We run the reception desks and cafés of town halls, museums and libraries, and buy by public tender.
We want a person-shaped robot that drives along a floor strip, greets visitors and brings them a tray.

1. Quantity: 200 a year.
2. It follows our magnetic strip, 30 mm wide, and reads our 125 kHz floor cards, at 0.45 m/s or more.
3. Height 1550 mm, within 10 mm. Width at most 650 mm. It turns on the spot within a 1 m circle, without its tray.
4. Mass at most 30 kg: two people carry it up stairs.
5. It carries 5 kg, spread over our tray (400 x 300 mm, smooth underneath), 800 to 1050 mm above the floor. The tray lifts off by hand.
6. On arrival the arms hold the tray out at least 100 mm further, within 4 s, and level within 3°.
7. It stops for people in its path. After a press of the stop button it stands within 0.3 m, and the tray doesn't sink.
8. Eight hours' work on a charge, recharged within 6 hours; 12 V on board.
9. Indoor floors with 1:12 ramps and 5 mm door strips. Loaded, it must not tip on a 10° slope, the angle used in IEC 60335-1.
10. The face turns at least 40° each way. It speaks. Touch screen and stop button lie 800 to 1350 mm above the floor.
11. Children will touch it: no moving gap may catch a finger, and the arms give way when blocked.
12. Bearings and fasteners are standard sizes that any supplier sells.
13. Price at most €6,000 each, tooling included.
14. The maker is a small builder of service machines. No single tool may cost more than €6,000, and two fitters assemble the robot without a hoist.

**Design reasoning**

**What the tray and the floor ask**

The load is 5 kg, or 2.5 kg an arm, with its middle 302 mm ahead of the shoulders when driving. Allowing 34 kg for the robot, 39 kg must climb 1:12: 39 × 9.81 × 0.083 = 32 N, plus about 8 N of rolling drag, so 40 N. The tray must stay up without power, so each arm drive has to hold by itself.

**Three choices that set the layout**

| Choice | Option | At the brief's limits | Result |
|---|---|---|---|
| Drive | Two driven wheels on the body's axis, castors ahead and behind | Front cups sweep a circle of 836 mm | Chosen |
| | Driven wheels 190 mm further back | The same cups sweep 1.2 m | Over 1 m |
| Offering the tray | Shoulder and elbow turn by equal angles | 28° each gives 110 mm, and the tray stays level | Chosen |
| | Tray on a slide | Reaches 100 mm, but the arms stand still | The arms must offer it |
| | Shoulder motor and a levelling rod | Saves two motors, but the rod closes on the upper arm | Finger trap |
| Large shells | Vacuum-formed halves on an inner frame | Cheap one-sided tools | Chosen |
| | Injection-moulded | A steel tool as large as the chest costs far more than €6,000 | Over the tool limit |

The legs are rigid covers round two steel posts.

**Keeping the wheels on the floor**

Three castors stand across the nose and one at the rear. Six rigid supports would lift the drive wheels off an uneven floor, so each drive sits on a sprung arm that can drop 8°, or 10 mm at the wheel. The spring gives 1.23 N/mm × 38 mm = 47 N. Its lever is 142 mm against the wheel's 72 mm, so the wheel is pressed down with 92 N. On level floor the robot's weight holds the arm against its upper stop, and the tray doesn't sway.

A 125 mm wheel at 80 rpm runs at 0.52 m/s. The axle has its own two 6001 bearings, so the gearbox carries no wheel load.

**Arms that hold without power**

All four arm joints use the same 12 V worm gear motor, which locks itself. A 15-tooth pinion drives 80 teeth at the shoulder and 50 at the elbow. Over 40° the shoulder's pinion turns 40 × 80/15 = 213°, less than once, so a magnet in its end gives the joint's angle at switch-on, without homing.

| Axis | Needed | Available |
|---|---|---|
| Wheel, on the ramp | 40 N / 2 × 0.0625 m = 1.3 N m | 2.1 N m, 4 at most |
| Shoulder, serving | 2.5 × 9.81 × 0.412 = 10.1, plus about 3.5 for the arm | 0.95 × 3.9 × 80/15 = 19.8 N m |
| Shoulder, fully out | 2.5 × 9.81 × 0.420 = 10.3, plus about 3.7 | 19.8 N m |
| Elbow | 2.5 × 9.81 × 0.369 = 9.0, plus about 2.6 | 0.95 × 5 × 50/15 = 15.8 N m |
| Neck | Well under 0.5 N m: a light head on ball bearings | 1.1 N m |

The shoulder runs at 48 × 15/80 = 9°/s, so 28° takes 3.1 s. Its hollow shaft turns in two 6804 bearings 59 mm apart.

The neck uses the same shaft, hub and gear. The shaft stands still, and a servo in the head walks its 44-tooth gear round it. For 90° of head the servo turns 90 × 80/44 = 164°, within its 180°.

A 4 mm steel link runs from each elbow through the forearm and on as a rail. The carrier joins the two rails, and four suction cups grip the smooth tray. In the rail, 20 mm high, bending is 24.5 N × 167 mm / 267 mm³ = 15 MPa.

**Frame inside the figure**

Two 30 × 30 × 1.5 mm posts carry a waist plate, two spines and a yoke. Serving puts 27 N m on the posts, which lean 27,200 × 708 / (210,000 × 46,400) = 0.002 rad, or 0.1°. The yoke is softer. Each shoulder twists 70 mm of its 70 × 4 mm plate by 13,600 × 70 / (80,000 × 1,493) = 0.008 rad, so the tray's middle sinks about 3 mm.

**Materials and processes at 200 a year**

| Pieces | Material and process | What it asks of the shape |
|---|---|---|
| Skirt, dome, leg, trunk, head and arm shells | ABS, 2.5 or 2 mm, vacuum-formed, routed, painted | Draft; legs, trunk, head and arms in halves |
| Shoulder caps and drums, crown bands, discs | ABS, injection-moulded | Small, with draft |
| Hands, ears, flank scoops; elbow hoods | Resin; PA12 powder; printed | No tool; undercuts allowed |
| Formers and ribs inside the shells | ABS sheet, 8 mm, routed | Flat |
| Shoulder rings | Polyethylene foam, routed | In halves, since the back comes off |
| Base, posts, waist plate, spines | S235, laser-cut or sawn, welded, powder-coated | Base ribs have tabs |
| Yoke, shoulder plates, forearm links, swing arms | S355, laser-cut, most of them bent | One thickness each |
| Deck, arm links, motor plates, head bracket | Aluminium 5052, laser-cut, some bent | One thickness each |
| Joint hubs, axle housings, bush flanges; joint shafts | Aluminium 6061; 7075; turned | Round |
| Gears; pinions | 42CrMo4; 16MnCr5; hobbed, working teeth hardened | Only 80° of each gear is hardened: the arm joints use no more |

**Bought parts, power and wiring**

Motors, castors, wheels, bearings, sensors, 10-inch tablet, face panel, speakers and battery are bought. The pack holds 12.8 V × 20 Ah = 256 Wh. At 28.5 W that lasts 9.0 h, and 5 A refills it in about 4.5 h.

Power goes up the left post and signals up the right one. Branches pass through the 10 mm bores of the shoulder and neck shafts. Arms, head and carrier come off at in-line plugs. The stop button cuts the motor supply, and its second contact shorts the wheel motors through resistors.

**Building and opening it**

Base, castors and drives come first, then the deck with its posts, then the battery. Skirt and dome are lowered over the posts and the legs closed round them. The trunk frame, head and arms follow as units that two fitters can lift. The back comes off by four screws and shows the chest's boards. The left side cover opens on the charging fuse. With both shins and the skirt unscrewed, skirt and dome lift clear of the drives.

**Check against the brief**

1. Quantity: tools and processes are chosen for 200 a year, about four a week; not shown until the hours for each robot are worked out.
2. Strip, cards and speed: 0.52 m/s, met; reading our strip and cards is to be tested.
3. Size: 1552 mm high, about 590 mm wide over the thumbs, 836 mm circle with the arms home. Met.
4. Mass: missed. The estimate is about 34 kg, some 4 kg too much. Posts, spines, waist plate and base must become aluminium, with the spines screwed to the steel yoke instead of welded; the saving, stiffness and tipping are to be worked out.
5. Load and tray height: cup tops at 928 to 938 mm from driving to serving, met. Lifting the tray off the suction cups by hand is to be tested. With the load over one side's cups, that elbow would need about 17 N m against its rated 15.8, so loads must be spread.
6. Offering: 110 mm in 3.1 s, met. Level: posts and yoke give about 0.6°; the rest of the frame and the gears' play are to be tested.
7. Stopping: estimated at 0.15 m, to be tested. The worms hold the tray by friction; whether they creep when shaken is to be tested, and if so the arms need brakes. The four rangers in the skirt look ahead only 65 mm above the floor, so they miss table tops, and the tray reaches 302 + 150 − 327 = 125 mm beyond the nose. So three more sit under the carrier's front: two look ahead for people, 900 mm above the floor, and one looks down for table tops. They can still miss what stands between their beams, or a table's edge level with the tray. In the skirt the beams are about 120 mm apart, and a leg fits between: more rangers must close these gaps; to be tested. Standing on a ramp: missed. The wheels have no holding brake, so it may creep after a stop there, and it must be parked on level floor. Each wheel motor needs a spring-applied brake that holds twice the ramp's 32 N / 2 × 0.0625 m / 71 = 0.014 N m, and closes once the resistors have slowed the robot, lest it pitch forward; the two may draw 256 / 8 − 28.5 = 3.5 W on average. Whether they fit into the 35 mm between the motors' ends is to be checked.
8. Charging about 4.5 h, 12 V: met. Running 9.0 h without brakes rests on an estimated 28.5 W and a new pack: 8 h take 228 Wh, so 11% of ageing uses up the margin. Brakes that draw 3.5 W leave 8 h and nothing over, so a larger pack or a lower draw must be worked out, and the running time with them is to be tested.
9. Ramp: 67 N of rated push against 40 N, met; the wheels' grip at its foot, where the springs relax, is to be tested. Door strips: to be tested. Tipping: estimated at 10.7° if the arms could go out to 45°. Serving needs 28°, so the shoulders' stops stand at 30°, in a left and a right shoulder plate. That keeps the load 476 − 420 = 56 mm further back, and the common centre 5 × 56 / 39 = 7 mm, which adds about half a degree. The margin stays thin, and is to be tested with the lighter frame of point 4. With 4 kg less, the load alone draws the centre 5 × 420 / 35 − 5 × 420 / 39 = 6 mm forward again, so the sum must be redone, and weight moved to the rear if it falls short.
10. Face 45° each way; stop button at 929 mm, screen up to 1196 mm; a speaker behind each ear. Met.
11. Fingers: a hood fills the elbow's gap, and motor current is limited. The gap between chest and shoulder cap narrows to 5.5 mm, where a finger could jam, so a soft foam ring fills it to within 3 mm of the cap. All to be tested. Giving way when blocked: not shown. Worms can't be pushed back, so the motors must reverse. That is planned only for the way home; the way out needs it too, and the force left on a child is to be worked out.
12. Ball bearings: standard, met. Plain bearings: met. The pinions run in bought plastic sleeves, 12 × 14 × 10 mm, in screwed-on aluminium flanges; both are free of steel, which would weaken the angle magnets' field. Fasteners: standard types in stocked lengths, met, except the gear cases' M4 × 17 standoffs, which must change to a common length. The rear castor's bridge has M5 × 16 screws, since M5 × 14 isn't in every supplier's stock.
13. Price: not costed. Formed shells, one type of worm motor for four joints and one large gear for three serve it.
14. Tool limit: not costed; formed shells and small moulds serve it. Assembly without a hoist: met, as even the whole robot is 34 / 2 = 17 kg for each fitter. Changing the battery is a workshop job.

**What comes next**

The model that follows doesn't have the aluminium frame, the brakes, the added rangers or the common standoffs yet.

1. Lighten the frame, fit the brakes, rangers and common standoffs, settle the pack's size, make the arms reverse when blocked either way, and weigh the robot with these changes: no release without them.
2. Finish every open sum, run every open test on that robot, and cost it and its tools: release waits for these too.

design.py (build123d, millimetres) builds the pieces and their assembly, and ends with product, the parts list, where each made piece names the folder of its shop programs. Its other words: bodies: what moves as one, the first standing still; joins: how the copies of a body hold; joints: a tree, each at 0 in the pose drawn; stops: copies that meet at the end of a range; loops: pins that close a linkage; couples: gears, screws, belts and cables; rolls: how it runs on the floor; springs: their two ends; cables: drawn only; order: each copy with the way it comes from, and how far; show: about six seconds of the product at work; along: threaded on before the wire is fixed; carries: the load of its use; yearly: how many are made in a year; spec: the ratings, loads, sizes and flows of such a product; drives: what moves each axis; tools: tool points with their payload. Part 1 of 5:

FILE: design.py
"""Humanoid waiter robot: a strip-guided base, rigid legs, two arms with a tray carrier, and a turning head."""

import math
from functools import cache

from build123d import *


SIDES = (1, -1)  # left (+x), right
FRONT, BACK = -1, 1
WALL, THIN_WALL = 2.5, 2  # formed shells: trunk and legs; head and arms
GLUE = 0.2  # bond line
EDGE = -0.09  # where the half of a formed shell ends, from its parting
DRAFT, END_DRAFT = 1.5, 1.2  # of the shells, from their parting; of their flat ends
RUN_OUT = 9  # how far a skin runs on past its parting, for the tool
CLEAR = {3: 3.4, 4: 4.5, 5: 5.5, 6: 6.6}  # clearance holes by thread
PITCH = {3: 0.5, 4: 0.7, 5: 0.8, 6: 1}
SINK = {3: 6.9, 4: 9.2}  # countersinks for ISO 10642 heads
TAPPING, PILOT, TAPPING_CLEAR = 3.5, 2.8, 4  # thread-forming screws
LEAD = 0.5  # lead-in chamfers

# Skirt and dome
SKIRT_R, NOSE_Y, NOSE_X, NOSE_R = 264, -327, 108, 70
SKIRT_LOW, SKIRT_TOP, SKIRT_EDGE, SKIRT_DRAFT = 30, 104, 17, 3
DOME_R, DOME_Z, COLLAR_TOP = 248, 60, 138
COVER_X, COVER_ARCS, SEAM = 102, ((590, 12.5), (108, 58)), 0.6  # the side covers' seam from above: where it crosses y = 0; each arc's radius and the angle at its end
COVER_SCREWS = ((45, 45), (49, 14))  # bearing from the side and height angle
COVER_LUG_D, COVER_LUG_T = 36, 10
LEG_HOLE, ANKLE_GAP = 103.9, 1  # in the dome, and between a side cover and its shin
EYE_D, EYE_Z, EYE_PITCH, EYE_X = 9, 65, 20, 58  # ranger windows
SCOOP, SCOOP_ALONG, SCOOP_ANGLE, SCOOP_R, SCOOP_LAP = (36, 48), 168, 28, 4, 2.5  # the pocket in each flank: its mouth, its place, and the slant of its floor
SWITCH_BEARING, SWITCH_HOLE, SOCKET_HOLE = 8, 20, 16.25  # rocker switch and GX16 socket
SKIRT_LUG, SKIRT_LUG_HOLE = (30, 18), 13.5

# Skins. A row: place along the link, the two edges across it, depth in front and behind, fullness in front and behind, slant.
LEG_X = 98
SHIN = ((205, -66, 66, 66, 79, 2.3, 2.2), (270, -67, 67, 66, 84, 2.3, 2.2), (330, -70, 70, 68, 95, 2.3, 2.2), (400, -71, 71, 74, 92, 2.3, 2.2),
        (465, -68, 68, 86, 78, 2.3, 2.2), (515, -64, 64, 94, 68, 2.3, 2.2), (552, -64, 64, 95, 67, 2.3, 2.2))
KNEE_Z, PAD_TOP, PAD_HALF, PAD_FOOT = 515, 540, 31, 42
THIGH = ((494, -59, 59, 86, 63, 2.3, 2.2, 0), (520, -60.5, 60.5, 90.5, 64, 2.3, 2.2, 0), (548, -62, 62, 91, 66, 2.25, 2.2, 0), (600, -67, 70, 87, 74, 2.3, 2.2, 0.12),
         (665, -76, 79, 83, 88, 2.3, 2.2, 0.42), (725, -82, 82, 79, 99, 2.3, 2.2, 0.72), (760, -82, 82, 77, 100, 2.3, 2.2, 0.82), (774, -78, 78, 73, 96, 2.3, 2.2, 0.82),
         (782, -70, 70, 65, 88, 2.3, 2.2, 0.82), (788, -61, 61, 56, 79, 2.3, 2.2, 0.82), (796, -46, 46, 41, 64, 2.3, 2.2, 0.82))
THIGH_LOW, HIP_Z, HIP_SLANT, LID_T = 505, 780, 0.82, 3
PELVIS = ((718, -42, 42, 20, 30, 2.1, 2.3), (730, -80, 80, 48, 60, 2.1, 2.3), (752, -114, 114, 68, 80, 2.1, 2.3), (786, -135, 135, 81, 92, 2.1, 2.4), (830, -141, 141, 88, 98, 2.2, 2.5),
          (856, -143, 143, 91, 101, 2.3, 2.6), (872, -151, 151, 98, 107, 2.4, 2.7), (898, -151, 151, 98, 107, 2.4, 2.7))
WAIST_Z = 886
BELT_PLATE = ((34, 780, 5), (46, 832, 0), (58, 856, 3))  # half of its outline
TORSO = ((876, -148, 148, 95, 104, 2.4, 2.7), (930, -147, 147, 96, 105, 2.4, 2.7), (980, -148, 148, 103, 108, 2.35, 2.7), (1040, -153, 153, 114, 116, 2.3, 2.8),
         (1100, -164, 164, 118, 121, 2.35, 2.8), (1160, -172, 172, 120, 120, 2.45, 2.8), (1205, -171, 171, 115, 113, 2.5, 2.8), (1240, -158, 158, 95, 97, 2.5, 2.7),
         (1265, -124, 124, 71, 76, 2.4, 2.5), (1279, -80, 80, 54, 58, 2.2, 2.2), (1285, -44, 44, 40, 42, 2, 2))
WINDOW_FOOT, WINDOW_TILT = (0, -120, 1168), 20  # the window that the chest panel is sunk in
WINDOW = ((39, -1, 8), (56, 70, 20), (53, 131, 5.5))  # half of its outline
BREAST_FOOT, BREAST_LEAN = (0, -120, 1110), 2  # the breastplate leans out of the skin from this line
BREAST_RIDGE, BREAST_SLOPE = (0, -100, 1236), 8  # the crease along its top, and the slope of the facet above it
BREAST_SIDE, BREAST_FLARE, BREAST_DRAFT = (120, -66, 1238), 12, 8  # the crease down each side
PANEL_HALF, PANEL_LOW, PANEL_REAR, PANEL_RELIEF, VENT_ROOM = 63, 1156, -30, 13, 73.5
VENT_X, VENT_Z, VENT_R, VENT_W, VENT_ARC = 84, 1192, 35, 2.5, 17
VENT_ANGLES = (52, 96, 140, 180, 218, 256)
NECK_D, NECK_WALL, NECK_TOP, NECK_GAP = 100, 3, 1336, 0.95
HEAD_HALF = ((0, 1317, 1544, 96, 110, 3.9, 3.2), (45, 1322, 1542, 94, 108, 3.8, 3.2), (75, 1338, 1535, 88, 102, 3.5, 3), (95, 1354, 1521, 79, 90, 2.9, 2.7),
             (103, 1364, 1510, 72, 79, 2.4, 2.4), (106, 1372, 1502, 66, 70, 2.2, 2.2))
HEAD = tuple((-r[0], *r[1:]) for r in HEAD_HALF[:0:-1]) + HEAD_HALF
HEAD_X = HEAD_HALF[-1][0]
VISOR = ((26, 1364, 8), (29, 1396, 7), (75, 1396, 8), (79, 1472, 3))  # half of the window
VISOR_Y, VISOR_R, VISOR_T, VISOR_LAP, REVEAL = -86, 320, 2, 4, 25  # floor of the recess; slope of its flank
CROWN_LOW, CROWN_HALF, CROWN_FLARE = 1474.5, 49, 12
CROWN_BUTTON_D, CROWN_BUTTON_H, CROWN_BUTTON_Y = 34, 5, -19
EAR_Y, EAR_Z, EAR_R, EAR_RING, EAR_DISC, EAR_H = -3, 1436, 68, 12, 48, 9
FEATHERS = ((14, -46), (46, 2), (66, 10), (70, 22), (56, 24), (76, 34), (79, 46), (60, 44), (80, 56), (82, 66), (12, 66), (12, 46))
GRILLE_D, GRILLE_PITCH, GRILLE_R = 3.5, 7, 22
MAGNET_D, MAGNET_H, MAGNET_BOSS = 6, 3, 10

# Arms
ARM_X, SHOULDER_Z, ARM_LEAN, UPPER_ARM, FOREARM, FOREARM_DIP = 228.5, 1176, 17, 228, 168, 8
CAP = ((-58, -66, 66, 65, 65, 2.4, 2.4), (-15, -64, 64, 63, 63, 2.6, 2.6), (24, -59, 59, 60, 60, 2.7, 2.7), (43, -46, 46, 56, 56, 2.7, 2.7),
       (54, -30, 30, 50, 50, 2.6, 2.6), (60, -16, 16, 42, 42, 2.4, 2.4))
CAP_INSIDE, CAP_BRIDGE, CAP_FORK, CAP_HOLE = -51, 28, 43.5, 48
CAP_SCREWS, CAP_SEAT = ((-35, 48), (-1, 48)), 25
SOFT_RING_D, SOFT_RING_DEEP, SOFT_GAP = 126, 40, 1  # the foam between chest and cap, before it is cut to the chest; its distance from the cap
DRUM_X, DRUM_R, DRUM_LONG, DRUM_HALF, COLLAR_R, COLLAR_END = 7.5, 57, 66, 42, 42.5, -93
DISC_D, DISC_SEAT, DISC_PEG, DISC_PEG_L, INSERT_D = 27, 57, 9, 5, 5
ARM_R, CHEEK_X = COLLAR_R - WALL - GLUE, 39
ARM_SHELL = ((-38, -39, 39, CHEEK_X, CHEEK_X, 5, 5), (20, -39, 39, CHEEK_X, CHEEK_X, 5, 5), (50, -38, 38, CHEEK_X, CHEEK_X, 3.8, 3.8), (90, -38, 38, CHEEK_X, CHEEK_X, 2.6, 2.6),
             *((z, -ARM_R, ARM_R, ARM_R, ARM_R, 2, 2) for z in (128, 158)))
ARM_SHELL_TOP, CHEEK_R, NOTCH, NOTCH_ARCH = 148, 29, 45, 66
FOREARM_SHELL = ((-12, -31, 31, 36, 36, 3.2, 3.2), (35, -34, 34, 39, 39, 3, 3), (90, -39, 39, 42, 42, 2.4, 2.4), (130, -39, 39, 40, 40, 2.2, 2.2), (178, -35, 35, 36, 36, 2.2, 2.2))
ELBOW_ROOM, ELBOW_MOUTH = 31.5, 8  # the forearm's rim from the elbow's axis; the angle that stays open with the arm bent right up
HOOD = ((30.5, 22, 0), (30.5, 52, 11), (10, 56, 60))  # half of the elbow hood's profile: place along the axis, radius
HOOD_END, HOOD_SLOT, HOOD_TONGUE = ((56, 103), (29, 115)), (7.5, 52), ((30.5, 16), (30.5, 45, 3), (21, 53, 3), (21, 68, 3))  # its lower edge: radius and angle from the upper arm; the link's slot: width, first angle
PALM = ((0, 36, 40), (14, 38, 40), (40, 60, 36), (72, 72, 29), (98, 70, 20), (106, 62, 14))  # place, width, thickness
FINGERS, FINGER_D, FINGER_PITCH, THUMB = (58, 68, 72, 66), 16, 16.5, 66
HAND_X, HAND_SPLAY, HAND_DIP, HAND_PEG, HAND_KEY = 6, 8, 4, 26, 4

# Chassis
BASE_Z, BASE_T = 29.5, 2.5
BASE_TOP = BASE_Z + BASE_T
WHEEL_X, WHEEL_D, WHEEL_W, HUB_L = 195, 125, 32, 28
AXLE_Z, AXLE_D, COUPLING_D, SET_SCREW_AT, WHEEL_KEY, WHEEL_KEY_AT = WHEEL_D / 2, 12, 16, 9, (4, 16, 2.5), 60  # a key: width, length, depth in the shaft
WHEEL_WELL = ((124, 34), (174, 34), (174, 62), (242, 62))  # half of its outline; wide enough to draw the wheel off its axle
RIB_X, RIB_FRONT, RIB_ARCH, RIB_TABS, RIB_TAB = 94, -195, 24, (-182, -50, 50, 190), 16  # a rib's inner face, where its foot begins, and half of its arch over the motor
RIB_TOP = ((-278, 82, 4), (-240, 98, 20), (-170, 100), (-50, 114, 40), (50, 114, 40), (212, 50, 6))
RIB_WINDOWS = ((-162, 66, 42), (-90, 70, 46), (84, 65, 42), (140, 54, 24))
SWING_X, SWING_T, PIVOT_Y, SWING = 128, 4, 72, 8  # the swing arm's inner face; how far it drops from its upper stop, in degrees
BELL_X = SWING_X + SWING_T
PIVOT_D, SLEEVE_D, SLEEVE_L, BUSH_D, BUSH_LIP = 8, 16, 40, 10, 1
SUPPORT_T, SUPPORT_GAP, SUPPORT_L, SUPPORT_SCREWS = 3, SLEEVE_L + 2 * BUSH_LIP + 0.8, 36, (15, 22)
MOTOR_PCD, MOTOR_BOSS, MOTOR_SHAFT, MOTOR_FLAT = 28, 22, 8, 7  # 36 mm planetary gear motor
BELL_D, BELL_T, BELL_BODY, BELL_PCD, BELL_L, BELL_ROOM = 56, 5, 36, 46, 48, 20
SPRING_AT, TAB_Z, TAB_W, TAB_END, FORK_W = (152, -70), 80, 26, 37, 8.5
SPRING_D, SPRING_WIRE, SPRING_FREE, SPRING_COILS, SPRING_POST_D, SPRING_NECK = 18, 1.6, 118, 12, 12, 7
DECK_Z, DECK_T, DECK = 160, 4, ((168, -84, 12), (168, 84, 12), (104, 153, 12))
DECK_TOP = DECK_Z + DECK_T
PILLARS, PILLAR_D, TAP_DEEP = (166, 104), 16, 15
CASTOR_H, CASTOR_HOLES, CASTOR_TRAIL, CASTOR_D, CASTOR_WELL = 70, 48, 23, 50, 100  # swivel castor, 60 x 60 plate
FRONT_CASTOR_Y, REAR_CASTOR_Y, CORNER_CASTOR_X, NOSE_PLATE = -247, 190, 106, (276, 64)
HAT_T, HAT_INSIDE, HAT_SIZE, HAT_SCREWS = 3, 108, (168, 62), (148, 40)
BATTERY, BATTERY_Y, BATTERY_SCREW, TRAY_END = (181, 77, 167), -126, 106, 116
BATTERY_SOCKET, BATTERY_SOCKET_AT, BATTERY_PINS = (16, 8.5, 8), (72, 24), 7.2  # XT60, shrouded
STRAP_T, STRAP_W, STRAP_LOW, STRAP_SCREW_Z = 1.5, 30, 82, 92
HATCH_W, HATCH_SCREWS, PAD, PAD_X, PAD_SQUEEZE = 70, 52, (30, 30, 10), 68, 3
FUSE_AT, FUSE_HOLDER, FUSE_SCREW = (122, -62), (30, 12, 30), -22
GUIDE_Y, GUIDE_SCREWS, READER_Y, READER_SCREWS = -181, 140, 100, 66
CABLE_HOLES, CABLE_HOLE = ((120, -172), (0, 56)), 16
BASE_WINDOW = ((108, 108, 10), (192, 108, 10), (128, 184, 10), (108, 184, 8))
RANGER_BACK, RANGER_SCREWS, RANGER_T, RANGER_FOOT = 25, 37, 3, (12, 14)
LIGHT_INSET, LIGHT_ALONG = 30, 72

# Frame
POST, TUBE_WALL, FLANGE, FLANGE_T, FLANGE_SCREWS, POST_BORE = 30, 1.5, 66, 6, 50, 20
WAIST_PLATE_Z, PLATE_T, WAIST_PLATE = 884, 4, ((74, -62, 8), (134, -36, 6), (134, 36, 6), (74, 62, 8))
WAIST_TOP = WAIST_PLATE_Z + PLATE_T
SPINE, SPINE_X = (20, 40), 30
YOKE_X, YOKE_TOP, YOKE_LOW, YOKE_W, YOKE_FOOT, RING_SCREW = 114, 1260, 1058, 70, 142, 35
FORMER_T, SHIN_FORMER_Z, KNEE_FORMER_Z, THIGH_FORMER_Z, FOREARM_FORMER = 8, 345, 470, 545, 58
FORMER_TAB, POST_HOLE, FORMER_RIM, SHIN_SCREW_TURN = (6, 4), 10.2, 12, 22  # a leg's former has a tab, which a hole in the post's front takes
WAIST_FORMER_Z, CHEST_FORMER_Z = WAIST_TOP, YOKE_LOW + PLATE_T
WAIST_SCREWS, CHEST_SCREWS, BACK_SCREW_TURN = (128, 104), (264, 40), 62
BOARDS = {"Main board": (96, 90), "Motor board": (96, 90), "Voice board": (90, 70)}
BOARD_T, BOARD_MARGIN, STANDOFF, STANDOFF_D = 1.6, 4, 8, 4.2
XT30_PITCH, VH_PITCH = 5, 3.96  # between the pins of the power sockets
DECK_BOARDS = (("Main board", (50, 104)), ("Motor board", (-50, 104)))
CHEST_BOARDS = (("Motor board", (50, 1026)), ("Motor board", (-50, 1026)), ("Voice board", (0, 940)))
PLUGS = {  # the middle of each keyed socket
    "Main board": {"battery": (33, 31), "wheels": (-27, 31), "arms": (-34.5, 31), "voice": (35, 16), "charge": (40, 1), "bus": (-42, 13), "stop": (-42, -3), "left lights": (42, -17), "right lights": (42, -28),
                   "guide": (11, -39), "reader": (25, -39), **{f"ranger {k + 1}": (-31 + 10 * k, -39) for k in range(4)}},
    "Motor board": {"power": (29, 34), "power on": (-29, 34), "bus": (42, 13), "bus on": (-42, 13), "motor a": (28, -37), "motor b": (-28, -37), "servo": (0, -40)},
    "Voice board": {"power": (-38, 14), "bus": (39, -14), "bus on": (39, 14), "tablet": (-27, -29), "sound": (-3, -29), "face": (-18, 29), "left speaker": (4, 29), "right speaker": (14, 29), "tray": (26, 29)},
}
LEAD_PLUG, PLUG_FOOT, PLUG_HIGH = (25, 13, 9), (16, 12), 16  # an in-line plug on its clip: body, foot, and the height of its axis
ARM_PLUG_AT, HEAD_PLUG_AT, TRAY_PLUG_AT = (188, 7), (36, 1446), (60, -235)
SHELF_T, SHELF_SCREWS, SHELF = 2, (925, 1015), ((54, 901, 4), (54, 977, 4), (99, 977, 4), (99, 1075, 4))
CASE_W, CASE_LOW, CASE_TOP, CASE_FACE, CASE_RIM, CASE_R, CASE_EDGE, CASE_DRAFT = 196, 906, 1230, 124, 80, 12, 6, 2
TABLET, TABLET_Z, SCREEN, STOP_Z, STOP_HOLE = (170, 246, 10), 1087, (138, 218), 929, 22.5  # 10 inch tablet; 22 mm stop button
BAR_W, CLAMP_W, CLAMP_T, CLAMP_SCREWS = 12, 44, 2, 28
PORT_X, PORT_NOTCH, ANGLE_PLUG, KEY_HOLE, KEY_UP = 48, (22, 8), (12, 7, 18), 8, 90  # the tablet's sockets, their angled plugs, and the hole over its power key
USB_C, JACK_D, JACK_L = (8.3, 2.5, 6.6), 3.5, 14

# Geared joints. A gear case has z = 0 at its outer plate's outside, z toward the motor and x toward the pinion.
MODULE, SHIFT, BACKLASH = 1, 0.3, 0.08
PINION_TEETH, JOINT_TEETH, ELBOW_TEETH, SERVO_TEETH = 15, 80, 50, 44
SHOULDER_CENTRES, ELBOW_CENTRES = (MODULE * (teeth + PINION_TEETH) / 2 for teeth in (JOINT_TEETH, ELBOW_TEETH))
NECK_CENTRES = MODULE * ((JOINT_TEETH + SERVO_TEETH) / 2 - SHIFT)
CASE_GAP = 17
INNER_PLATE, CASE_DEEP = PLATE_T + CASE_GAP, 2 * PLATE_T + CASE_GAP
WORM_BOX, WORM_END, WORM_HOLES, WORM_BOSS = (58, 40, 33), 18, (48, 30), 13  # 58 x 40 worm gear motor
JOURNAL_D, PINION_BUSH_D, PINION_BUSH_L, BUSH_BOSS, BUSH_FLANGE, BUSH_FLOAT = 12, 14, 10, 16, (29, 4), 0.6
SPACER_HEX, SPACER_STUD, SPACER_DEEP, SPACERS, SPACERS_AT = 7, 6, 8, (26, 48), 21  # M4 standoffs
ANGLE_SENSOR, SENSOR_HOLES, SENSOR_CHIP, SENSOR_MAGNET, MAGNET_SUNK = (23, 23, 1.6), 16, (5, 4, 1.6), (10, 2.5), 1  # AS5600 module, over a magnet on each pinion
SHAFT_D, SHAFT_BORE, SHAFT_END, SHAFT_COLLAR, SHAFT_KEY = 20, 10, 26, 23.5, (6, 14, 3.5)
SHAFT_FLANGE_D, SHAFT_FLANGE_T, SHAFT_PCD, SHAFT_PILOT, SHAFT_PILOT_L = 44, 6, 32, 18, 4
HUB_D, HUB_LONG, HUB_FLANGE_D, HUB_FLANGE_T, HUB_PCD, HUB_PILOT = 42, 62, 64, 6, 53, 37
GEAR_Z, GEAR_W, GEAR_HUB_D, GEAR_END, GEAR_HOLE, GEAR_HOLES_R, STOP_R, STOP_PIN = 8, 10, 34, 22, 16, 26.5, 34, 5
STOP_SEAT = STOP_PIN - 0.02  # reamed for a drive fit
ELBOW_INSIDE = -(CASE_DEEP + WORM_BOX[2]) / 2  # the gear case lies in the middle of the arm
SHAFT_REACH = ARM_X + ELBOW_INSIDE + INNER_PLATE - YOKE_X
ELBOW_PCD, ELBOW_PIN_D, ELBOW_COLLAR, ELBOW_HUB_D, ELBOW_GEAR_END, STUD_DEEP = 36, 8, 12, 26, 20, 9
LINK_T, LINK_Z, LINK_HUB, LINK_H = 4, 5, 23, 24
ELBOW_GEAR_Z = LINK_Z + LINK_T
ARM_LINK_R, ARM_LINK_HALF, ARM_CABLE_AT, EAR_TAB, GUARD_T, GUARD_UP, GUARD_Z = 26.5, 25, 168, (24, 26), 2, 35, (10.5, 62.5)
SHOULDER_RANGE, ELBOW_RANGE, NECK_RANGE, OVERRUN = (-10, 30), (-5, 50), (-45, 45), 2
HARD_SECTOR = 80  # of a gear, opposite its stop pin: the teeth that a pinion runs on
AXLE_BEARING, JOINT_BEARING, ELBOW_BEARING = (12, 28, 8, 17.1), (20, 32, 7, 23.8), (8, 22, 7, 12.5)  # 6001, 6804, 608: bore, outside, width, inner ring
TIGHT, STEEL_TIGHT = 0.02, 0.01  # seats for their outer rings: N7 in aluminium, M7 in steel
SLIP = 0.02  # the shafts, g6, slide through the inner rings by hand
HEAD_FLOOR, HEAD_T, HEAD_KNEE, HEAD_SIDE, HEAD_REAR = YOKE_TOP + SHAFT_REACH, 3, 76, (-40, 34, 1484), 82
HEAD_SCREWS = {FRONT: ((-12, 1475), (-12, 1404)), BACK: ((19, 1458), (12, 1406))}
SERVO_CASE, SERVO_AXIS, SERVO_HOLES, SERVO_EAR = (40.4, 20), 10.1, (49.5, 10), 2.5  # standard servo
SPEAKER_AT, SPEAKER_HOLES, SOUND_HOLE, SOUND_PITCH = (-13, 1440), 42, 13, 15
FACE, FACE_Y, FACE_Z, FACE_SCREWS, FACE_SCREWS_Z = (150, 108, 12), -53, 1418, (100, 50), 1425

# Tray carrier
RAIL_Z, RAIL_H, RAIL_BEND_Y, RAIL_ANGLE, RAIL_LONG, RAIL_TAB = 880, 20, -135, 30, 242, (112, 29)
RAIL_HOLES, RAIL_HOLE_IN = (130, 228), 16
CARRIER_Z, CARRIER_T, CARRIER_FRONT, CARRIER_BAR, CARRIER_REAR = 910, 2, -350, (160, 22), -224
CUP_D, CUP_H, FRONT_CUP, TRAY_SENSOR_Y, TRAY_SENSOR_SCREWS = 66, 26, (122, -365), -280, 26
TRAY_RANGER_X, TRAY_RANGER_DROP, TRAY_RANGER_Y = 45, 10, -330  # two look ahead from the carrier's lip, one looks down behind it


# ---------------------------------------------------------------- sketches and skins

def sin(degrees):
    return math.sin(math.radians(degrees))


def cos(degrees):
    return math.cos(math.radians(degrees))


def tan(degrees):
    return math.tan(math.radians(degrees))


def polar(r, angle):
    return r * cos(angle), r * sin(angle)


def circle_of(r, count, first=45):
    return [polar(r, first + 360 * k / count) for k in range(count)]


def grid(x, y, at=(0, 0)):
    """The corners of a rectangle x by y."""
    return [(at[0] + i * x / 2, at[1] + j * y / 2) for i in SIDES for j in SIDES]


def facing(at, axis, across=None):
    """A place whose z is axis and whose x is across."""
    return Location(Plane(origin=at, x_dir=across, z_dir=axis))


def rounded(corners):
    """A face through corners (x, y) or (x, y, radius)."""
    spots, runs = [Vector(c[:2]) for c in corners], []
    for k, (corner, here) in enumerate(zip(corners, spots)):
        if len(corner) < 3 or not corner[2]:
            runs.append((here,))
            continue
        before, after = (spots[k - 1] - here).normalized(), (spots[(k + 1) % len(spots)] - here).normalized()
        half = before.get_angle(after) / 2
        reach = corner[2] / tan(half)
        runs.append((here + before * reach, here + (before + after).normalized() * (corner[2] / sin(half) - corner[2]), here + after * reach))
    edges = []
    for run, following in zip(runs, runs[1:] + runs[:1]):
        if len(run) > 1:
            edges.append(Edge.make_three_point_arc(*run))
        if (following[0] - run[-1]).length > 1e-6:
            edges.append(Edge.make_line(run[-1], following[0]))
    return upward(edges)


def upward(edges):
    face = Face(Wire(edges))
    return face if face.normal_at().Z > 0 else -face


def both_halves(half):
    """The corners of an outline that is symmetric about x = 0."""
    return [*half, *((-c[0], *c[1:]) for c in reversed(half))]


def grown(corners, by, radii=True):
    """A counter-clockwise outline moved outward."""
    spots, out = [Vector(c[:2]) for c in corners], []
    for k, (corner, here) in enumerate(zip(corners, spots)):
        a, b = (here - spots[k - 1]).normalized(), (spots[(k + 1) % len(spots)] - here).normalized()
        moved = here + Vector(a.Y + b.Y, -a.X - b.X) * (by / (1 + a.dot(b)))
        radius = corner[2] if len(corner) > 2 else 0
        out.append((moved.X, moved.Y, radius and radius + radii * math.copysign(1, a.cross(b).Z) * by))
    return out


def arcs(points):
    """A chain of arcs through an odd number of points."""
    return [Edge.make_three_point_arc(*points[k:k + 3]) for k in range(0, len(points) - 2, 2)]


def strip(middle, thick, radius):
    """The section of a bent sheet along its middle line."""
    spots, left, right = [Vector(p) for p in middle], [], []
    for k, here in enumerate(spots):
        a = (here - spots[k - 1] if k else spots[1] - here).normalized()
        b = (spots[k + 1] - here).normalized() if k + 1 < len(spots) else a
        out, turn = Vector(-a.Y - b.Y, a.X + b.X) * (thick / 2 / (1 + a.dot(b))), a.cross(b).Z
        left.append((*tuple(here + out)[:2], abs(turn) > 1e-6 and radius + thick * (turn < 0)))
        right.append((*tuple(here - out)[:2], abs(turn) > 1e-6 and radius + thick * (turn > 0)))
    return rounded(right + left[::-1])


def turned(profile):
    """The half section of a turned piece, from corners (diameter, z) or (diameter, z, chamfer)."""
    spots, out = [Vector(c[0] / 2, c[1]) for c in profile], []
    for k, (corner, here) in enumerate(zip(profile, spots)):
        ways = (spots[k - 1] - here, spots[(k + 1) % len(spots)] - here)
        out += [tuple(here + way.normalized() * corner[2])[:2] for way in ways] if len(corner) > 2 else [tuple(here)[:2]]
    return Plane.XZ * rounded(out)


def drill(places, d, depth, point=False):
    """Holes in the part being built, down from each place."""
    tip = d / 2 / tan(59) * point
    bit = Solid.revolve(turned([(0, 0), (d, 0), (d, -depth), (0, -depth - tip)]), 360, Axis.Z)
    add([place * bit for place in places], mode=Mode.SUBTRACT)


def sink(places, thread):
    """Countersinks for screws whose heads lie flush at each place."""
    cone = Solid.revolve(turned([(0, 0), (SINK[thread], 0), (0, -SINK[thread] / 2)]), 360, Axis.Z)
    add([place * cone for place in places], mode=Mode.SUBTRACT)


def rounds(points, d, mode=Mode.SUBTRACT):
    """Circles in the sketch being drawn."""
    with Locations(*points):
        Circle(d / 2, mode=mode)


def on_top(points, z):
    return [Pos(x, y, z) for x, y in points]


def from_below(points, z):
    return [Pos(x, y, z) * Rot(180, 0, 0) for x, y in points]


@cache
def blend(rows):
    """The row at any share of the way through rows, on curves that never overshoot them."""
    rows = [(*r, 0)[:8] for r in rows]
    steps = [math.hypot(b[0] - a[0], max(abs(v - u) for u, v in zip(a[1:5], b[1:5]))) for a, b in zip(rows, rows[1:])]
    rates = [[(v - u) / h for u, v in zip(a, b)] for a, b, h in zip(rows, rows[1:], steps)]
    slopes = [rates[0], *([2 * p * q / (p + q) if p * q > 0 else 0 for p, q in zip(a, b)] for a, b in zip(rates, rates[1:])), rates[-1]]

    def row(share):
        way, k = share * sum(steps), 0
        while k < len(steps) - 1 and way > steps[k]:
            way, k = way - steps[k], k + 1
        t, h = way / steps[k], steps[k]
        return [(1 + 2 * t) * (1 - t) ** 2 * a + t * (1 - t) ** 2 * h * p + t * t * (3 - 2 * t) * b + t * t * (t - 1) * h * q for a, b, p, q in zip(rows[k], rows[k + 1], slopes[k], slopes[k + 1])]

    return row


def skin_spot(rows, side, share, turn):
    """A point of the front or back skin; turn runs from 0 to pi between its two partings."""
    along, low, high, front, back, full_front, full_back, slant = blend(rows)(share)
    deep, n = (back, full_back) if side == BACK else (front, full_front)
    if 0 < turn < math.pi:
        r = (abs(math.cos(turn)) ** n + math.sin(turn) ** n) ** (-1 / n)
        wide, out = r * math.cos(turn), r * math.sin(turn) * deep
    else:
        wide, out = (1, turn * deep) if turn <= 0 else (-1, (math.pi - turn) * deep)
    across = wide * ((high - low) / 2 - tan(DRAFT) * out)
    return (low + high) / 2 + across, side * out, along + slant * across


def under_skin(rows, side, share, turn, wall):
    """The point that lies wall under the skin, the way along the link there, and the outward normal."""
    step = 0.004
    ahead, behind, left, right = (skin_spot(rows, side, share + i * step, turn + j * step) for i, j in ((1, 0), (-1, 0), (0, 1), (0, -1)))
    along = Vector(*(a - b for a, b in zip(ahead, behind)))
    normal = Vector(*(a - b for a, b in zip(left, right))).cross(along).normalized() * side
    return Vector(skin_spot(rows, side, share, turn)) - normal * wall, along, normal


def reaching(rows, side, turn, wall, beyond):
    """Where the line of the skin at turn first passes the test beyond."""
    low, high = 0, 1
    for _ in range(18):
        share = (low + high) / 2
        found = under_skin(rows, side, share, turn, wall)
        low, high = (low, share) if beyond(found[0]) else (share, high)
    return found


@cache
def skin(rows, side, wall=0, shut=(False, False), past=0, lying=False, count=32):
    """The front or back half of a link's body, wall under its skin, to past beyond the parting y = 0.
    It runs along z, or along x if lying. A room runs out through an open end, and stops a wall short of a shut one."""
    sections = []
    for k in range(count):
        row = blend(rows)(k / (count - 1))
        over = (RUN_OUT + 2) / row[3 if side == FRONT else 4]
        spots = [under_skin(rows, side, k / (count - 1), -over + j * (math.pi + 2 * over) / 26, wall) for j in range(27)]
        points = [spot for spot, *_ in spots]
        if k in (0, count - 1):
            level = row[0] + (1 if k else -1) * (-wall if shut[k > 0] else wall > 0)
            end = Vector(-row[7], (1 if k else -1) * side * tan(END_DRAFT) * shut[k > 0], 1)
            points = [p + way * ((Vector((row[1] + row[2]) / 2, 0, level) - p).dot(end) / way.dot(end)) for p, way, _ in spots]
        points = [Vector(p.Z, p.Y, p.X) for p in points] if lying else points
        sections.append(Wire([Edge.make_spline(points, parameters=list(range(27))), Edge.make_line(points[-1], points[0])]))
    return Solid.make_loft(sections).split(Plane((0, -side * past, 0), z_dir=(0, side, 0)))


def inside_outline(rows, low, high, wall):
    """The outline of a flat former that fits inside both halves of a shell between two heights."""
    edges, ends = [], []
    for side in (BACK, FRONT):
        points = []
        for j in range(25):
            turn = math.pi * (0.01 + 0.98 * j / 24)
            spots = [reaching(rows, side, turn, wall + GLUE, lambda p: p.Z > z) for z in (low, (low + high) / 2, high)]
            points.append(min((Vector(p.X, p.Y) for p, *_ in spots), key=lambda p: p.dot(spots[1][2])))
        edges += arcs(points)
        ends.append((points[0], points[-1]))
    return upward(edges + [Edge.make_line(a, b) for a, b in zip(*ends)])


def through(face):
    """Cuts an outline drawn in the front view right through the part being built."""
    extrude(Plane.XZ * face, amount=150, both=True, mode=Mode.SUBTRACT)


def drafted(corners, high, angle=3):
    """A prism along -y that narrows away from the parting."""
    return Solid.make_loft([Plane.XZ.offset(y) * rounded(grown(corners, -y * tan(angle), False)).outer_wire() for y in (-1, high)], True)


def keep_between(low, high):
    """Trims the part being built to two heights."""
    for z, keep in ((low, Keep.TOP), (high, Keep.BOTTOM)):
        if z is not None:
            split(bisect_by=Plane.XY.offset(z), keep=keep)


def mirrored(part, about=Plane.YZ):
    with BuildPart() as other:
        add(part.mirror(about))
    return other.part


def bent(middle, thick, radius, low, high, plane=Plane.XZ):
    """Adds a bent sheet to the part being built: its section on a plane, from low to high across it."""
    extrude(plane.offset(low) * strip(middle, thick, radius), amount=high - low, dir=plane.z_dir)


def on_axis(profile):
    """Adds a turned body about z to the part being built."""
    revolve(turned(profile), Axis.Z)


def arc_slot(r, first, last, width):
    """Cuts a curved slot about the origin in the sketch being drawn."""
    SlotArc(Edge.make_three_point_arc(*(polar(r, a) for a in (first, (first + last) / 2, last))), width, mode=Mode.SUBTRACT)


def key_seat(key, shaft_d, z):
    """Cuts a DIN 6885 keyway at +x in the shaft being built."""
    width, long, deep = key
    with BuildSketch(Plane((shaft_d / 2 - deep, 0, z), x_dir=(0, 0, 1), z_dir=(1, 0, 0))) as seat:
        SlotOverall(long, width)
    extrude(seat.sketch, amount=deep, mode=Mode.SUBTRACT)


def tip_d(teeth, shift):
    return MODULE * (teeth + 2 + 2 * shift)


def gear_outline(teeth, shift):
    """Involute teeth of 20 degrees, with a tooth at +x."""
    pitch, tip = MODULE * teeth / 2, tip_d(teeth, shift) / 2
    base, root, edges = pitch * cos(20), tip - 2.25 * MODULE, []
    start = max(base, root)

    def half(r):
        """Half of a tooth's angle at a radius."""
        lean = math.acos(base / max(r, base))
        return math.degrees((MODULE * (math.pi / 2 + 2 * shift * tan(20)) - BACKLASH) / (2 * pitch) + tan(20) - math.radians(20) - math.tan(lean) + lean)

    for k in range(teeth):
        here = 360 * k / teeth
        up, down = ([polar(r, here + s * half(r)) for r in (start, (start + tip) / 2, tip)][::-s] for s in (-1, 1))
        gap = [polar(root, here + half(root)), polar(root, here + 360 / teeth - half(root))]
        edges += [*arcs(up), *arcs([up[-1], polar(tip, here), down[0]]), *arcs(down), Edge.make_line(*gap)]
        if base > root:
            edges += [Edge.make_line(down[-1], gap[0]), Edge.make_line(gap[1], polar(start, here + 360 / teeth - half(start)))]
    return upward(edges)


# ---------------------------------------------------------------- skirt and dome

NOSE = Vector(NOSE_X, NOSE_Y + NOSE_R)
FLANK = math.degrees(math.atan2(NOSE.Y, NOSE.X) + math.acos((SKIRT_R - NOSE_R) / NOSE.length))  # bearing of the straight flanks
DOME_LOW = SKIRT_TOP + SEAM
COLLAR_SPHERE = DOME_R - WALL + 2 * EDGE


def skirt_plan(inset=0):
    """The skirt's outline: a circle drawn out to a flat nose."""
    big, small = SKIRT_R - inset, NOSE_R - inset
    half = [NOSE + Vector(0, -small), NOSE + Vector(polar(small, (FLANK - 90) / 2)), NOSE + Vector(polar(small, FLANK)), Vector(polar(big, FLANK))]
    other = [Vector(-p.X, p.Y) for p in half]
    return upward([*arcs(half[:3]), Edge.make_line(*half[2:]), *arcs([half[3], Vector(0, big), other[3]]), Edge.make_line(*other[2:]), *arcs(other[:3]), Edge.make_line(other[0], half[0])])


def skirt_wall(z):
    """How far the skirt's outside stands in from its plan at a height."""
    return (z - SKIRT_LOW) * tan(SKIRT_DRAFT)


def on_skirt(bearing, along, z, inset=0):
    """A place on the skirt's wall, z outward and x up."""
    reach = (-NOSE_Y if bearing == -90 else SKIRT_R) - inset
    return Rot(0, 0, bearing) * facing((reach, along, z), (1, 0, 0), (0, 0, 1))


def on_dome(bearing, rise, r):
    return Pos(0, 0, DOME_Z) * Rot(0, 0, bearing) * Rot(0, 90 - rise, 0) * Pos(0, 0, r)


NOSE_EYES = ((-90, EYE_X), (-90, -EYE_X))
FLANKS = ((FLANK, -SCOOP_ALONG), (180 - FLANK, SCOOP_ALONG))
SCOOP_AT = [on_skirt(*flank, EYE_Z, skirt_wall(EYE_Z)) * Rot(0, SKIRT_DRAFT, 0) * Rot(0, 0, 90 - s * 90) for s, flank in zip(SIDES, FLANKS)]  # y toward the nose
SCOOP_DEEP = SCOOP[1] * sin(SCOOP_ANGLE)
COVER_SPOTS = [(90 - s * 90 + way * bearing, rise) for s in SIDES for bearing, rise in COVER_SCREWS for way in SIDES]
LOW_SPOTS = [spot for spot in COVER_SPOTS if spot[1] == COVER_SCREWS[1][1]]
SWITCH_AT, SOCKET_AT = (on_skirt(90 + s * SWITCH_BEARING, 0, EYE_Z, skirt_wall(EYE_Z)) * Rot(0, SKIRT_DRAFT, 0) for s in SIDES)


def ball(r, low):
    """A sphere about the dome's centre, above a height."""
    with BuildPart() as sphere:
        with BuildSketch(Plane.XZ):
            with Locations((0, DOME_Z)):
                Circle(r)
            with Locations((0, low)):
                Rectangle(2 * r, 2 * r, align=Align.MIN, mode=Mode.INTERSECT)
        revolve(axis=Axis.Z)
    return sphere.part.rotate(Axis.Z, 90)


def skirt_body(wall=0, past=0):
    with BuildPart() as body:
        loft([Pos(0, 0, z) * skirt_plan(skirt_wall(z) + wall) for z in (SKIRT_LOW - past, SKIRT_TOP - wall)], ruled=True)
        fillet(body.edges().group_by(Axis.Z)[-1], SKIRT_EDGE - wall)
        add(ball(COLLAR_SPHERE - wall, SKIRT_TOP - SKIRT_EDGE))  # the collar that the dome sits over
    return body.part


def scoop_mouth(grow):
    return rounded([(x, y, SCOOP_R + grow) for x, y in both_halves([(SCOOP[0] / 2 + grow, s * (SCOOP[1] / 2 + grow)) for s in (-1, 1)])])


def scoop_back(s=1):
    """The middle of a pocket's back wall, z the way that its ranger looks."""
    return Pos(0, -s * SCOOP[1] / 2, 0) * Rot(s * (SCOOP_ANGLE - 90), 0, 0) * Pos(0, s * SCOOP_DEEP / 2, 0)


def make_flank_scoop():
    """The pocket that a flank's ranger looks ahead from; glued flush into the skirt, whose tool couldn't draw from it"""
    def hollow(wall):
        section = rounded([(x, y, SCOOP_R + wall) for x, y in both_halves([(SCOOP[0] / 2 + wall, -SCOOP_DEEP), (SCOOP[0] / 2 + wall, SCOOP_DEEP / 2 + wall)])])
        return scoop_back() * Pos(0, 0, -wall) * Solid.extrude(section, (0, 0, SCOOP[1] + 4 * wall))

    with BuildPart() as scoop:
        add(hollow(THIN_WALL))
        extrude(scoop_mouth(THIN_WALL), amount=-SCOOP[1], mode=Mode.INTERSECT)
        extrude(scoop_mouth(THIN_WALL), amount=-WALL - GLUE)
        extrude(Pos(0, 0, -WALL - GLUE / 2) * scoop_mouth(THIN_WALL + SCOOP_LAP), amount=-THIN_WALL)
        add(hollow(0), mode=Mode.SUBTRACT)
        drill([scoop_back() * at for at in on_top(both_sides((EYE_PITCH / 2, 0)), 1)], EYE_D, 3 * THIN_WALL)
    return scoop.part


def make_skirt():
    with BuildPart() as skirt:
        add(skirt_body())
        add(skirt_body(WALL, 1), mode=Mode.SUBTRACT)
        keep_between(None, COLLAR_TOP)
        drill([on_skirt(*eyes, EYE_Z + s * EYE_PITCH / 2) for eyes in NOSE_EYES for s in SIDES], EYE_D, 10)
        for at in SCOOP_AT:
            extrude(at * scoop_mouth(THIN_WALL + GLUE), amount=2 * WALL, both=True, mode=Mode.SUBTRACT)
        drill([on_dome(*spot, DOME_R) for spot in LOW_SPOTS], TAPPING_CLEAR, 8)
        drill([SWITCH_AT * Pos(0, 0, 2)], SWITCH_HOLE, 8)
        drill([SOCKET_AT * Pos(0, 0, 2)], SOCKET_HOLE, 8)
    return skirt.part


def dome_shell():
    with BuildPart() as shell:
        add(ball(DOME_R, DOME_LOW))
        add(ball(DOME_R - WALL, DOME_LOW - 1), mode=Mode.SUBTRACT)
        drill(on_top([(s * LEG_X, 0) for s in SIDES], DOME_Z + DOME_R), LEG_HOLE, 100)
    return shell.part


def cover_outline(gap=0):
    """The left cover, seen from above."""
    (big, knee), (small, end) = COVER_ARCS
    centre = Vector(COVER_X + big, 0) + Vector(polar(big - small, 180 - knee))
    half = [centre + Vector(polar(small + gap, 180 - angle)) for angle in (knee, (knee + end) / 2, end)]
    seam = [*half[::-1], Vector(COVER_X - gap, 0), *(Vector(p.X, -p.Y) for p in half)]
    corners = [seam[-1], (DOME_R + 30, -DOME_R), (DOME_R + 30, DOME_R), seam[0]]
    return upward(arcs(seam) + [Edge.make_line(a, b) for a, b in zip(corners, corners[1:])])


def make_dome():
    with BuildPart() as dome:
        add(dome_shell())
        for turn in (0, 180):
            extrude(cover_outline(SEAM).rotate(Axis.Z, turn), amount=DOME_Z + DOME_R, mode=Mode.SUBTRACT)
    return dome.part


def shin_foot(gap):
    """The outer half of the left shin where it meets the dome, seen from above."""
    centre = Vector(-LEG_X, 0, DOME_Z)
    front, back = ([reaching(SHIN, side, math.pi * j / 11, -gap, lambda p: (p - centre).length > DOME_R)[0] for j in range(7)] for side in (FRONT, BACK))
    foot = [Vector(LEG_X + p.X, p.Y) for p in front[::-1] + back[1:]]
    return upward(arcs(foot) + [Edge.make_line(foot[-1], foot[0])])


def side_cover_plan():
    """The left cover is cut back round the shin, so that it draws off with the leg in place."""
    return (cover_outline() - shin_foot(ANKLE_GAP)).face()


@cache
def make_left_side_cover():
    with BuildPart() as cover:
        add(dome_shell())
        extrude(side_cover_plan(), amount=DOME_Z + DOME_R, dir=(0, 0, 1), mode=Mode.INTERSECT)
        drill([on_dome(*spot, DOME_R + 1) for spot in COVER_SPOTS[:4]], TAPPING_CLEAR, 5)
    return cover.part


def make_right_side_cover():
    return mirrored(make_left_side_cover())


# ---------------------------------------------------------------- legs and pelvis

HIP_ANGLE = math.degrees(math.atan(HIP_SLANT))
HIP = Plane((0, 0, HIP_Z), x_dir=(1, 0, HIP_SLANT), z_dir=(-HIP_SLANT, 0, 1))  # the left thigh's top, from the leg's axis
CROTCH_Z = HIP_Z + LID_T / cos(HIP_ANGLE) - LEG_X * HIP_SLANT
TRIM = 90  # trim outlines reach past a leg


def ankle_line(side):
    """Where the left shin meets the dome, seen from the front."""
    centre = Vector(-LEG_X, 0, DOME_Z)
    spots = [reaching(SHIN, side, math.pi * share, WALL, lambda p: (p - centre).length > DOME_R + 0.6)[0] for share in (0, 0.17, 0.3, 0.5, 0.68, 0.82, 1)]
    return [Vector(p.X, p.Z) for p in spots]


def ankle_cut(side):
    line = ankle_line(side)
    corners = [line[-1], Vector(-TRIM, line[-1].Y + 12), Vector(-TRIM, SHIN[0][0] - 10), Vector(TRIM, SHIN[0][0] - 10), Vector(TRIM, line[0].Y - 10), line[0]]
    return upward(arcs(line) + [Edge.make_line(a, b) for a, b in zip(corners, corners[1:])])


def knee_cut():
    return rounded(both_halves([(PAD_HALF, PAD_TOP, 4), (PAD_FOOT, KNEE_Z, 11), (TRIM, KNEE_Z), (TRIM, PAD_TOP + 30)]))


def hip_cut():
    return rounded([(TRIM, HIP_Z + TRIM * HIP_SLANT), (-TRIM, HIP_Z + TRIM * HIP_SLANT), (-TRIM, HIP_Z - TRIM * HIP_SLANT)])


def groin_cut(s):
    reach = PELVIS[-1][2] + 10
    return rounded([(0, CROTCH_Z), (s * reach, CROTCH_Z), (s * reach, CROTCH_Z + reach * HIP_SLANT)])


def shin_screws():
    """Where the four screws of a shin's back half bear, z outward."""
    heights = (SHIN_FORMER_Z + FORMER_T / 2, KNEE_FORMER_Z + FORMER_T / 2 + 1.8)  # the upper ones dip into their former
    spots = [reaching(SHIN, BACK, math.radians(90 + s * SHIN_SCREW_TURN), 0, lambda p: p.Z > z) for z in heights for s in SIDES]
    return [facing(at, normal) for at, _, normal in spots]


@cache
def shin_half(side):
    with BuildPart() as shin:
        add(skin(SHIN, side, past=EDGE))
        add(skin(SHIN, side, WALL, past=1), mode=Mode.SUBTRACT)
        through(ankle_cut(side))
        if side == FRONT:
            through(knee_cut())
        else:
            keep_between(None, KNEE_Z)
            drill([at * Pos(0, 0, 1) for at in shin_screws()], TAPPING_CLEAR, 5)
    return shin.part


@cache
def thigh_half(side):
    with BuildPart() as thigh:
        add(skin(THIGH, side, past=EDGE, count=48))
        add(skin(THIGH, side, WALL, past=1, count=48), mode=Mode.SUBTRACT)
        split(bisect_by=HIP, keep=Keep.BOTTOM)
        keep_between(THIGH_LOW, None)
    return thigh.part


def make_left_shin_front():
    return shin_half(FRONT)


def make_left_shin_back():
    return shin_half(BACK)


def make_right_shin_front():
    return mirrored(shin_half(FRONT))


def make_right_shin_back():
    return mirrored(shin_half(BACK))


def make_left_thigh_front():
    return thigh_half(FRONT)


def make_left_thigh_back():
    return thigh_half(BACK)


def make_right_thigh_front():
    return mirrored(thigh_half(FRONT))


def make_right_thigh_back():
    return mirrored(thigh_half(BACK))


def thigh_lid(side):
    """Shuts half of a thigh's top round the post."""
    rim = [HIP.to_local_coords(reaching(THIGH, side, math.pi * j / 16, 0, lambda p: HIP.to_local_coords(p).Z > 0)[0]) for j in range(17)]
    rim = [Vector(p.X, p.Y) for p in rim]
    with BuildPart() as lid:
        with BuildSketch():
            add(upward(arcs(rim) + [Edge.make_line(rim[-1], rim[0])]))
            Rectangle(POST / cos(HIP_ANGLE) + 4 * LID_T, POST + 1, mode=Mode.SUBTRACT)
        extrude(amount=LID_T)
    return lid.part


def make_front_thigh_lid():
    return thigh_lid(FRONT)


def make_back_thigh_lid():
    return thigh_lid(BACK)


def pelvis_skin(side, wall=0, past=0):
    with BuildPart() as body:
        add(skin(PELVIS, side, wall, (True, False), past, count=44))
        fillet(body.faces().filter_by(GeomType.PLANE).sort_by(Axis.Z)[0].edges().filter_by(GeomType.BSPLINE).sort_by(SortBy.LENGTH)[-1], 6 - wall)  # the crotch
    return body.part


def pelvis_half(side):
    with BuildPart() as pelvis:
        add(pelvis_skin(side, past=EDGE))
        add(pelvis_skin(side, WALL, 1), mode=Mode.SUBTRACT)
        if side == BACK:
            with Locations((0, 0, PELVIS[0][0] + WALL)):
                Box(50, 52, 2, align=(Align.CENTER, Align.CENTER, Align.MIN), mode=Mode.SUBTRACT)  # the crotch is level inside
        keep_between(None, WAIST_Z + EDGE)
        for s in SIDES:
            through(groin_cut(s))
    return pelvis.part


def make_pelvis_front():
    return pelvis_half(FRONT)


def make_pelvis_back():
    return pelvis_half(BACK)


def make_belt_plate():
    with BuildPart() as plate:
        extrude(Plane.XZ * rounded(both_halves(BELT_PLATE)), amount=120, dir=(0, -1, 0))
        add(pelvis_skin(FRONT, -GLUE - WALL, 1), mode=Mode.INTERSECT)
        add(pelvis_skin(FRONT, -GLUE, 2), mode=Mode.SUBTRACT)
    return plate.part


# ---------------------------------------------------------------- torso

WINDOW_PLANE = Plane(WINDOW_FOOT, x_dir=(1, 0, 0), z_dir=(0, -cos(WINDOW_TILT), sin(WINDOW_TILT)))
VENT_AT = [facing((s * VENT_X, -125, VENT_Z), (0, -1, 0)) for s in SIDES]
RELIEF_AT = [facing((s * (PANEL_HALF - 0.5), BREAST_RIDGE[1] - 3, BREAST_RIDGE[2] - 1.5), (0, -1, 0)) for s in SIDES]  # the panel's lap is notched at the crease
NECK_HOLE = NECK_D + 2 * NECK_GAP
HUB_HOLES = [facing((s * 180, 0, SHOULDER_Z), (s, 0, 0)) for s in SIDES]


@cache
def torso_skin(side, wall=0, past=0):
    plain = skin(TORSO, side, wall, (False, True), past, count=44)
    if side == BACK:
        return plain
    x, y, z = BREAST_SIDE
    facets = [Plane(BREAST_RIDGE, z_dir=(0, -sin(BREAST_SLOPE), cos(BREAST_SLOPE))), Plane.XY.offset(BREAST_FOOT[2] - 20).reverse(), Plane.XZ.offset(20).reverse(),
              *(Plane((s * x, y, z), z_dir=(s, -tan(BREAST_DRAFT), tan(BREAST_FLARE))) for s in SIDES)]
    with BuildPart() as body:
        add(plain.rotate(Axis(BREAST_FOOT, (1, 0, 0)), BREAST_LEAN))
        for facet in facets:
            split(bisect_by=facet.offset(-wall), keep=Keep.BOTTOM)
        add(plain)
    return body.part.solid()


def torso_half(side):
    with BuildPart() as torso:
        add(torso_skin(side, past=EDGE))
        add(torso_skin(side, WALL, 1), mode=Mode.SUBTRACT)
        keep_between(WAIST_Z - EDGE, None)
        drill([Pos(0, 0, NECK_TOP)], NECK_HOLE, 80)
        drill(HUB_HOLES, HUB_D + 3, 30)
    return torso.part

def vent_lines():
    """The middle lines of the two dashed rings: start, middle and end of each dash."""
    return [[(s * (VENT_X + VENT_R * cos(a + k * VENT_ARC / 2)), VENT_Z + VENT_R * sin(a + k * VENT_ARC / 2)) for k in (-1, 0, 1)] for s in SIDES for a in VENT_ANGLES]


def make_chest():
    with BuildPart() as chest:
        add(torso_half(FRONT))
        extrude(WINDOW_PLANE * rounded(both_halves(WINDOW)), amount=90, both=True, mode=Mode.SUBTRACT)
        with BuildSketch(Plane.XZ):
            for line in vent_lines():
                SlotArc(Edge.make_three_point_arc(*line), VENT_W)
        extrude(amount=150, mode=Mode.SUBTRACT)
    return chest.part


def make_chest_panel():
    with BuildPart() as panel:
        extrude(Plane.XZ.offset(-PANEL_REAR) * rounded(both_halves([(PANEL_HALF, PANEL_LOW), (PANEL_HALF, NECK_TOP)])), amount=100, dir=(0, -1, 0))
        add(torso_skin(FRONT, WALL + GLUE, 1), mode=Mode.INTERSECT)
        add(torso_skin(FRONT, 2 * WALL + GLUE, 2), mode=Mode.SUBTRACT)
        drill([Pos(0, 0, NECK_TOP)], NECK_HOLE, 100)
        drill(VENT_AT, VENT_ROOM, 50)
        drill(RELIEF_AT, PANEL_RELIEF, 30)
    return panel.part


def back_screws():
    """Where the four screws of the back bear, z outward."""
    heights = (WAIST_FORMER_Z + FORMER_T / 2, CHEST_FORMER_Z + FORMER_T / 2 - 1.5)  # the upper ones rise into their former
    spots = [reaching(TORSO, BACK, math.radians(90 + s * BACK_SCREW_TURN), 0, lambda p: p.Z > z) for z in heights for s in SIDES]
    return [facing(at, normal) for at, _, normal in spots]


def case_outline(y, wall=0):
    """The tablet case's section, seen from the front."""
    grow = (CASE_FACE - y) * tan(CASE_DRAFT) - wall
    return rounded([(x, z, CASE_R + grow) for x, z in both_halves([(CASE_W / 2 + grow, CASE_LOW - grow), (CASE_W / 2 + grow, CASE_TOP + grow)])])


def make_back():
    with BuildPart() as back:
        add(torso_half(BACK))
        through(case_outline(CASE_RIM + 8, -GLUE))
        drill([at * Pos(0, 0, 1) for at in back_screws()], TAPPING_CLEAR, 5)
    return back.part


def case_body(wall=0, past=0):
    with BuildPart() as body:
        loft([Plane.XZ.offset(-y) * case_outline(y, wall) for y in (CASE_RIM - past, CASE_FACE - wall)], ruled=True)
        fillet(body.edges().group_by(Axis.Y)[-1], CASE_EDGE - wall)
    return body.part


def screen_outline():
    return rounded([(x, z, 4) for x, z in both_halves([(SCREEN[0] / 2, TABLET_Z + s * SCREEN[1] / 2) for s in (-1, 1)])])


KEY_AT = facing((CASE_W / 2 + 1, CASE_FACE - WALL - TABLET[2] / 2, TABLET_Z + KEY_UP), (1, 0, 0))  # a pen reaches the power key here


def make_tablet_case():
    with BuildPart() as case:
        add(case_body())
        add(case_body(WALL, 1), mode=Mode.SUBTRACT)
        through(screen_outline())
        drill([facing((0, CASE_FACE, STOP_Z), (0, 1, 0))], STOP_HOLE, 5)
        drill([KEY_AT], KEY_HOLE, 6)
    return case.part


@cache
def shoulder_ring(side):
    """Half of the left shoulder's foam ring. It fills the gap between chest and shoulder cap, where a finger could jam; the back half comes off with the back."""
    with BuildPart() as ring:
        add(Solid.make_cylinder(SOFT_RING_D / 2, SOFT_RING_DEEP, Plane((ARM_X + CAP_INSIDE - SOFT_GAP, 0, SHOULDER_Z), z_dir=(-1, 0, 0))))
        split(bisect_by=Plane((0, side * GLUE, 0), z_dir=(0, side, 0)))
        add(Pos(GLUE, 0, 0) * torso_skin(side, past=EDGE), mode=Mode.SUBTRACT)
        drill(HUB_HOLES[:1], HUB_D + 3, 50)
    return ring.part


def make_left_shoulder_ring_front():
    return shoulder_ring(FRONT)


def make_left_shoulder_ring_back():
    return shoulder_ring(BACK)


def make_right_shoulder_ring_front():
    return mirrored(shoulder_ring(FRONT))


def make_right_shoulder_ring_back():
    return mirrored(shoulder_ring(BACK))


def make_neck_sleeve():
    with BuildPart() as sleeve:
        with BuildSketch():
            Circle(NECK_D / 2)
            Circle(NECK_D / 2 - NECK_WALL, mode=Mode.SUBTRACT)
        extrude(amount=NECK_TOP - YOKE_TOP)
    return sleeve.part


# ---------------------------------------------------------------- head

def head_skin(side, wall=0, past=0):
    return skin(HEAD, side, wall, (True, True), past, True, 40)


def visor_curve(behind):
    """The upright cylinder whose front lies so far behind the floor of the recess."""
    return Solid.make_cylinder(VISOR_R - behind, 200, Plane((0, VISOR_Y + VISOR_R, 1320)))


def recess(wall=0):
    """The hollow that the visor's window lies in."""
    floor, mouth = VISOR_Y + 15, VISOR_Y - 16
    with BuildPart() as hollow:
        ends = [(y, grown(grown(both_halves(VISOR), (floor - y) * tan(REVEAL) - 1, False), wall / cos(REVEAL))) for y in (floor, mouth)]
        loft([Plane.XZ.offset(-y) * rounded(corners) for y, corners in ends], ruled=True)
        add(visor_curve(wall), mode=Mode.SUBTRACT)
        fillet(hollow.faces().filter_by(GeomType.CYLINDER).sort_by(SortBy.AREA)[-1].edges(), wall + 1.5)
    return hollow.part


def face_body(wall=0, past=0):
    with BuildPart() as body:
        add(head_skin(FRONT, wall, past))
        add(recess(wall), mode=Mode.SUBTRACT)
        fillet(body.faces().sort_by(SortBy.AREA)[-1].inner_wires()[0].edges(), 3 - wall / 2)
    return body.part


def on_ears(points, x, lean=0):
    return [facing((s * (x - abs(y) * tan(lean)), y, z), (s, 0, 0)) for s in SIDES for y, z in points]


SOUND_AT = on_ears([(SPEAKER_AT[0] - 1, SPEAKER_AT[1] + k * SOUND_PITCH) for k in (-1, 0, 1)], HEAD_X + 1)


def make_head_front():
    with BuildPart() as head:
        add(face_body(past=EDGE))
        add(face_body(THIN_WALL, 1), mode=Mode.SUBTRACT)
        through(rounded(both_halves(VISOR)))
        drill([Pos(0, 0, NECK_TOP + 10)], NECK_HOLE, 40)
        drill(on_ears(HEAD_SCREWS[FRONT], HEAD_X + 1), CLEAR[3], 5)
        drill(SOUND_AT, SOUND_HOLE, 5)
    return head.part


def make_head_back():
    with BuildPart() as head:
        add(head_skin(BACK, past=EDGE))
        add(head_skin(BACK, THIN_WALL, 1), mode=Mode.SUBTRACT)
        drill([Pos(0, 0, NECK_TOP + 10)], NECK_HOLE, 40)
        drill(on_ears(HEAD_SCREWS[BACK], HEAD_X + 1), CLEAR[3], 5)
    return head.part


@cache
def crown_body(side, above):
    """The head's skin, raised by above, within the band's drafted outline."""
    outline = drafted(both_halves([(CROWN_HALF, CROWN_LOW), (CROWN_HALF + 85 * tan(CROWN_FLARE), CROWN_LOW + 85)]), 130, 1)
    with BuildPart() as body:
        add(head_skin(side, -above))
        add(outline if side == FRONT else outline.mirror(Plane.XZ), mode=Mode.INTERSECT)
    return body.part


def crown_band(side):
    with BuildPart() as band:
        add(crown_body(side, GLUE + WALL))
        add(head_skin(side, -GLUE, 2), mode=Mode.SUBTRACT)
    return band.part


def make_crown_band_front():
    return crown_band(FRONT)


def make_crown_band_back():
    return crown_band(BACK)
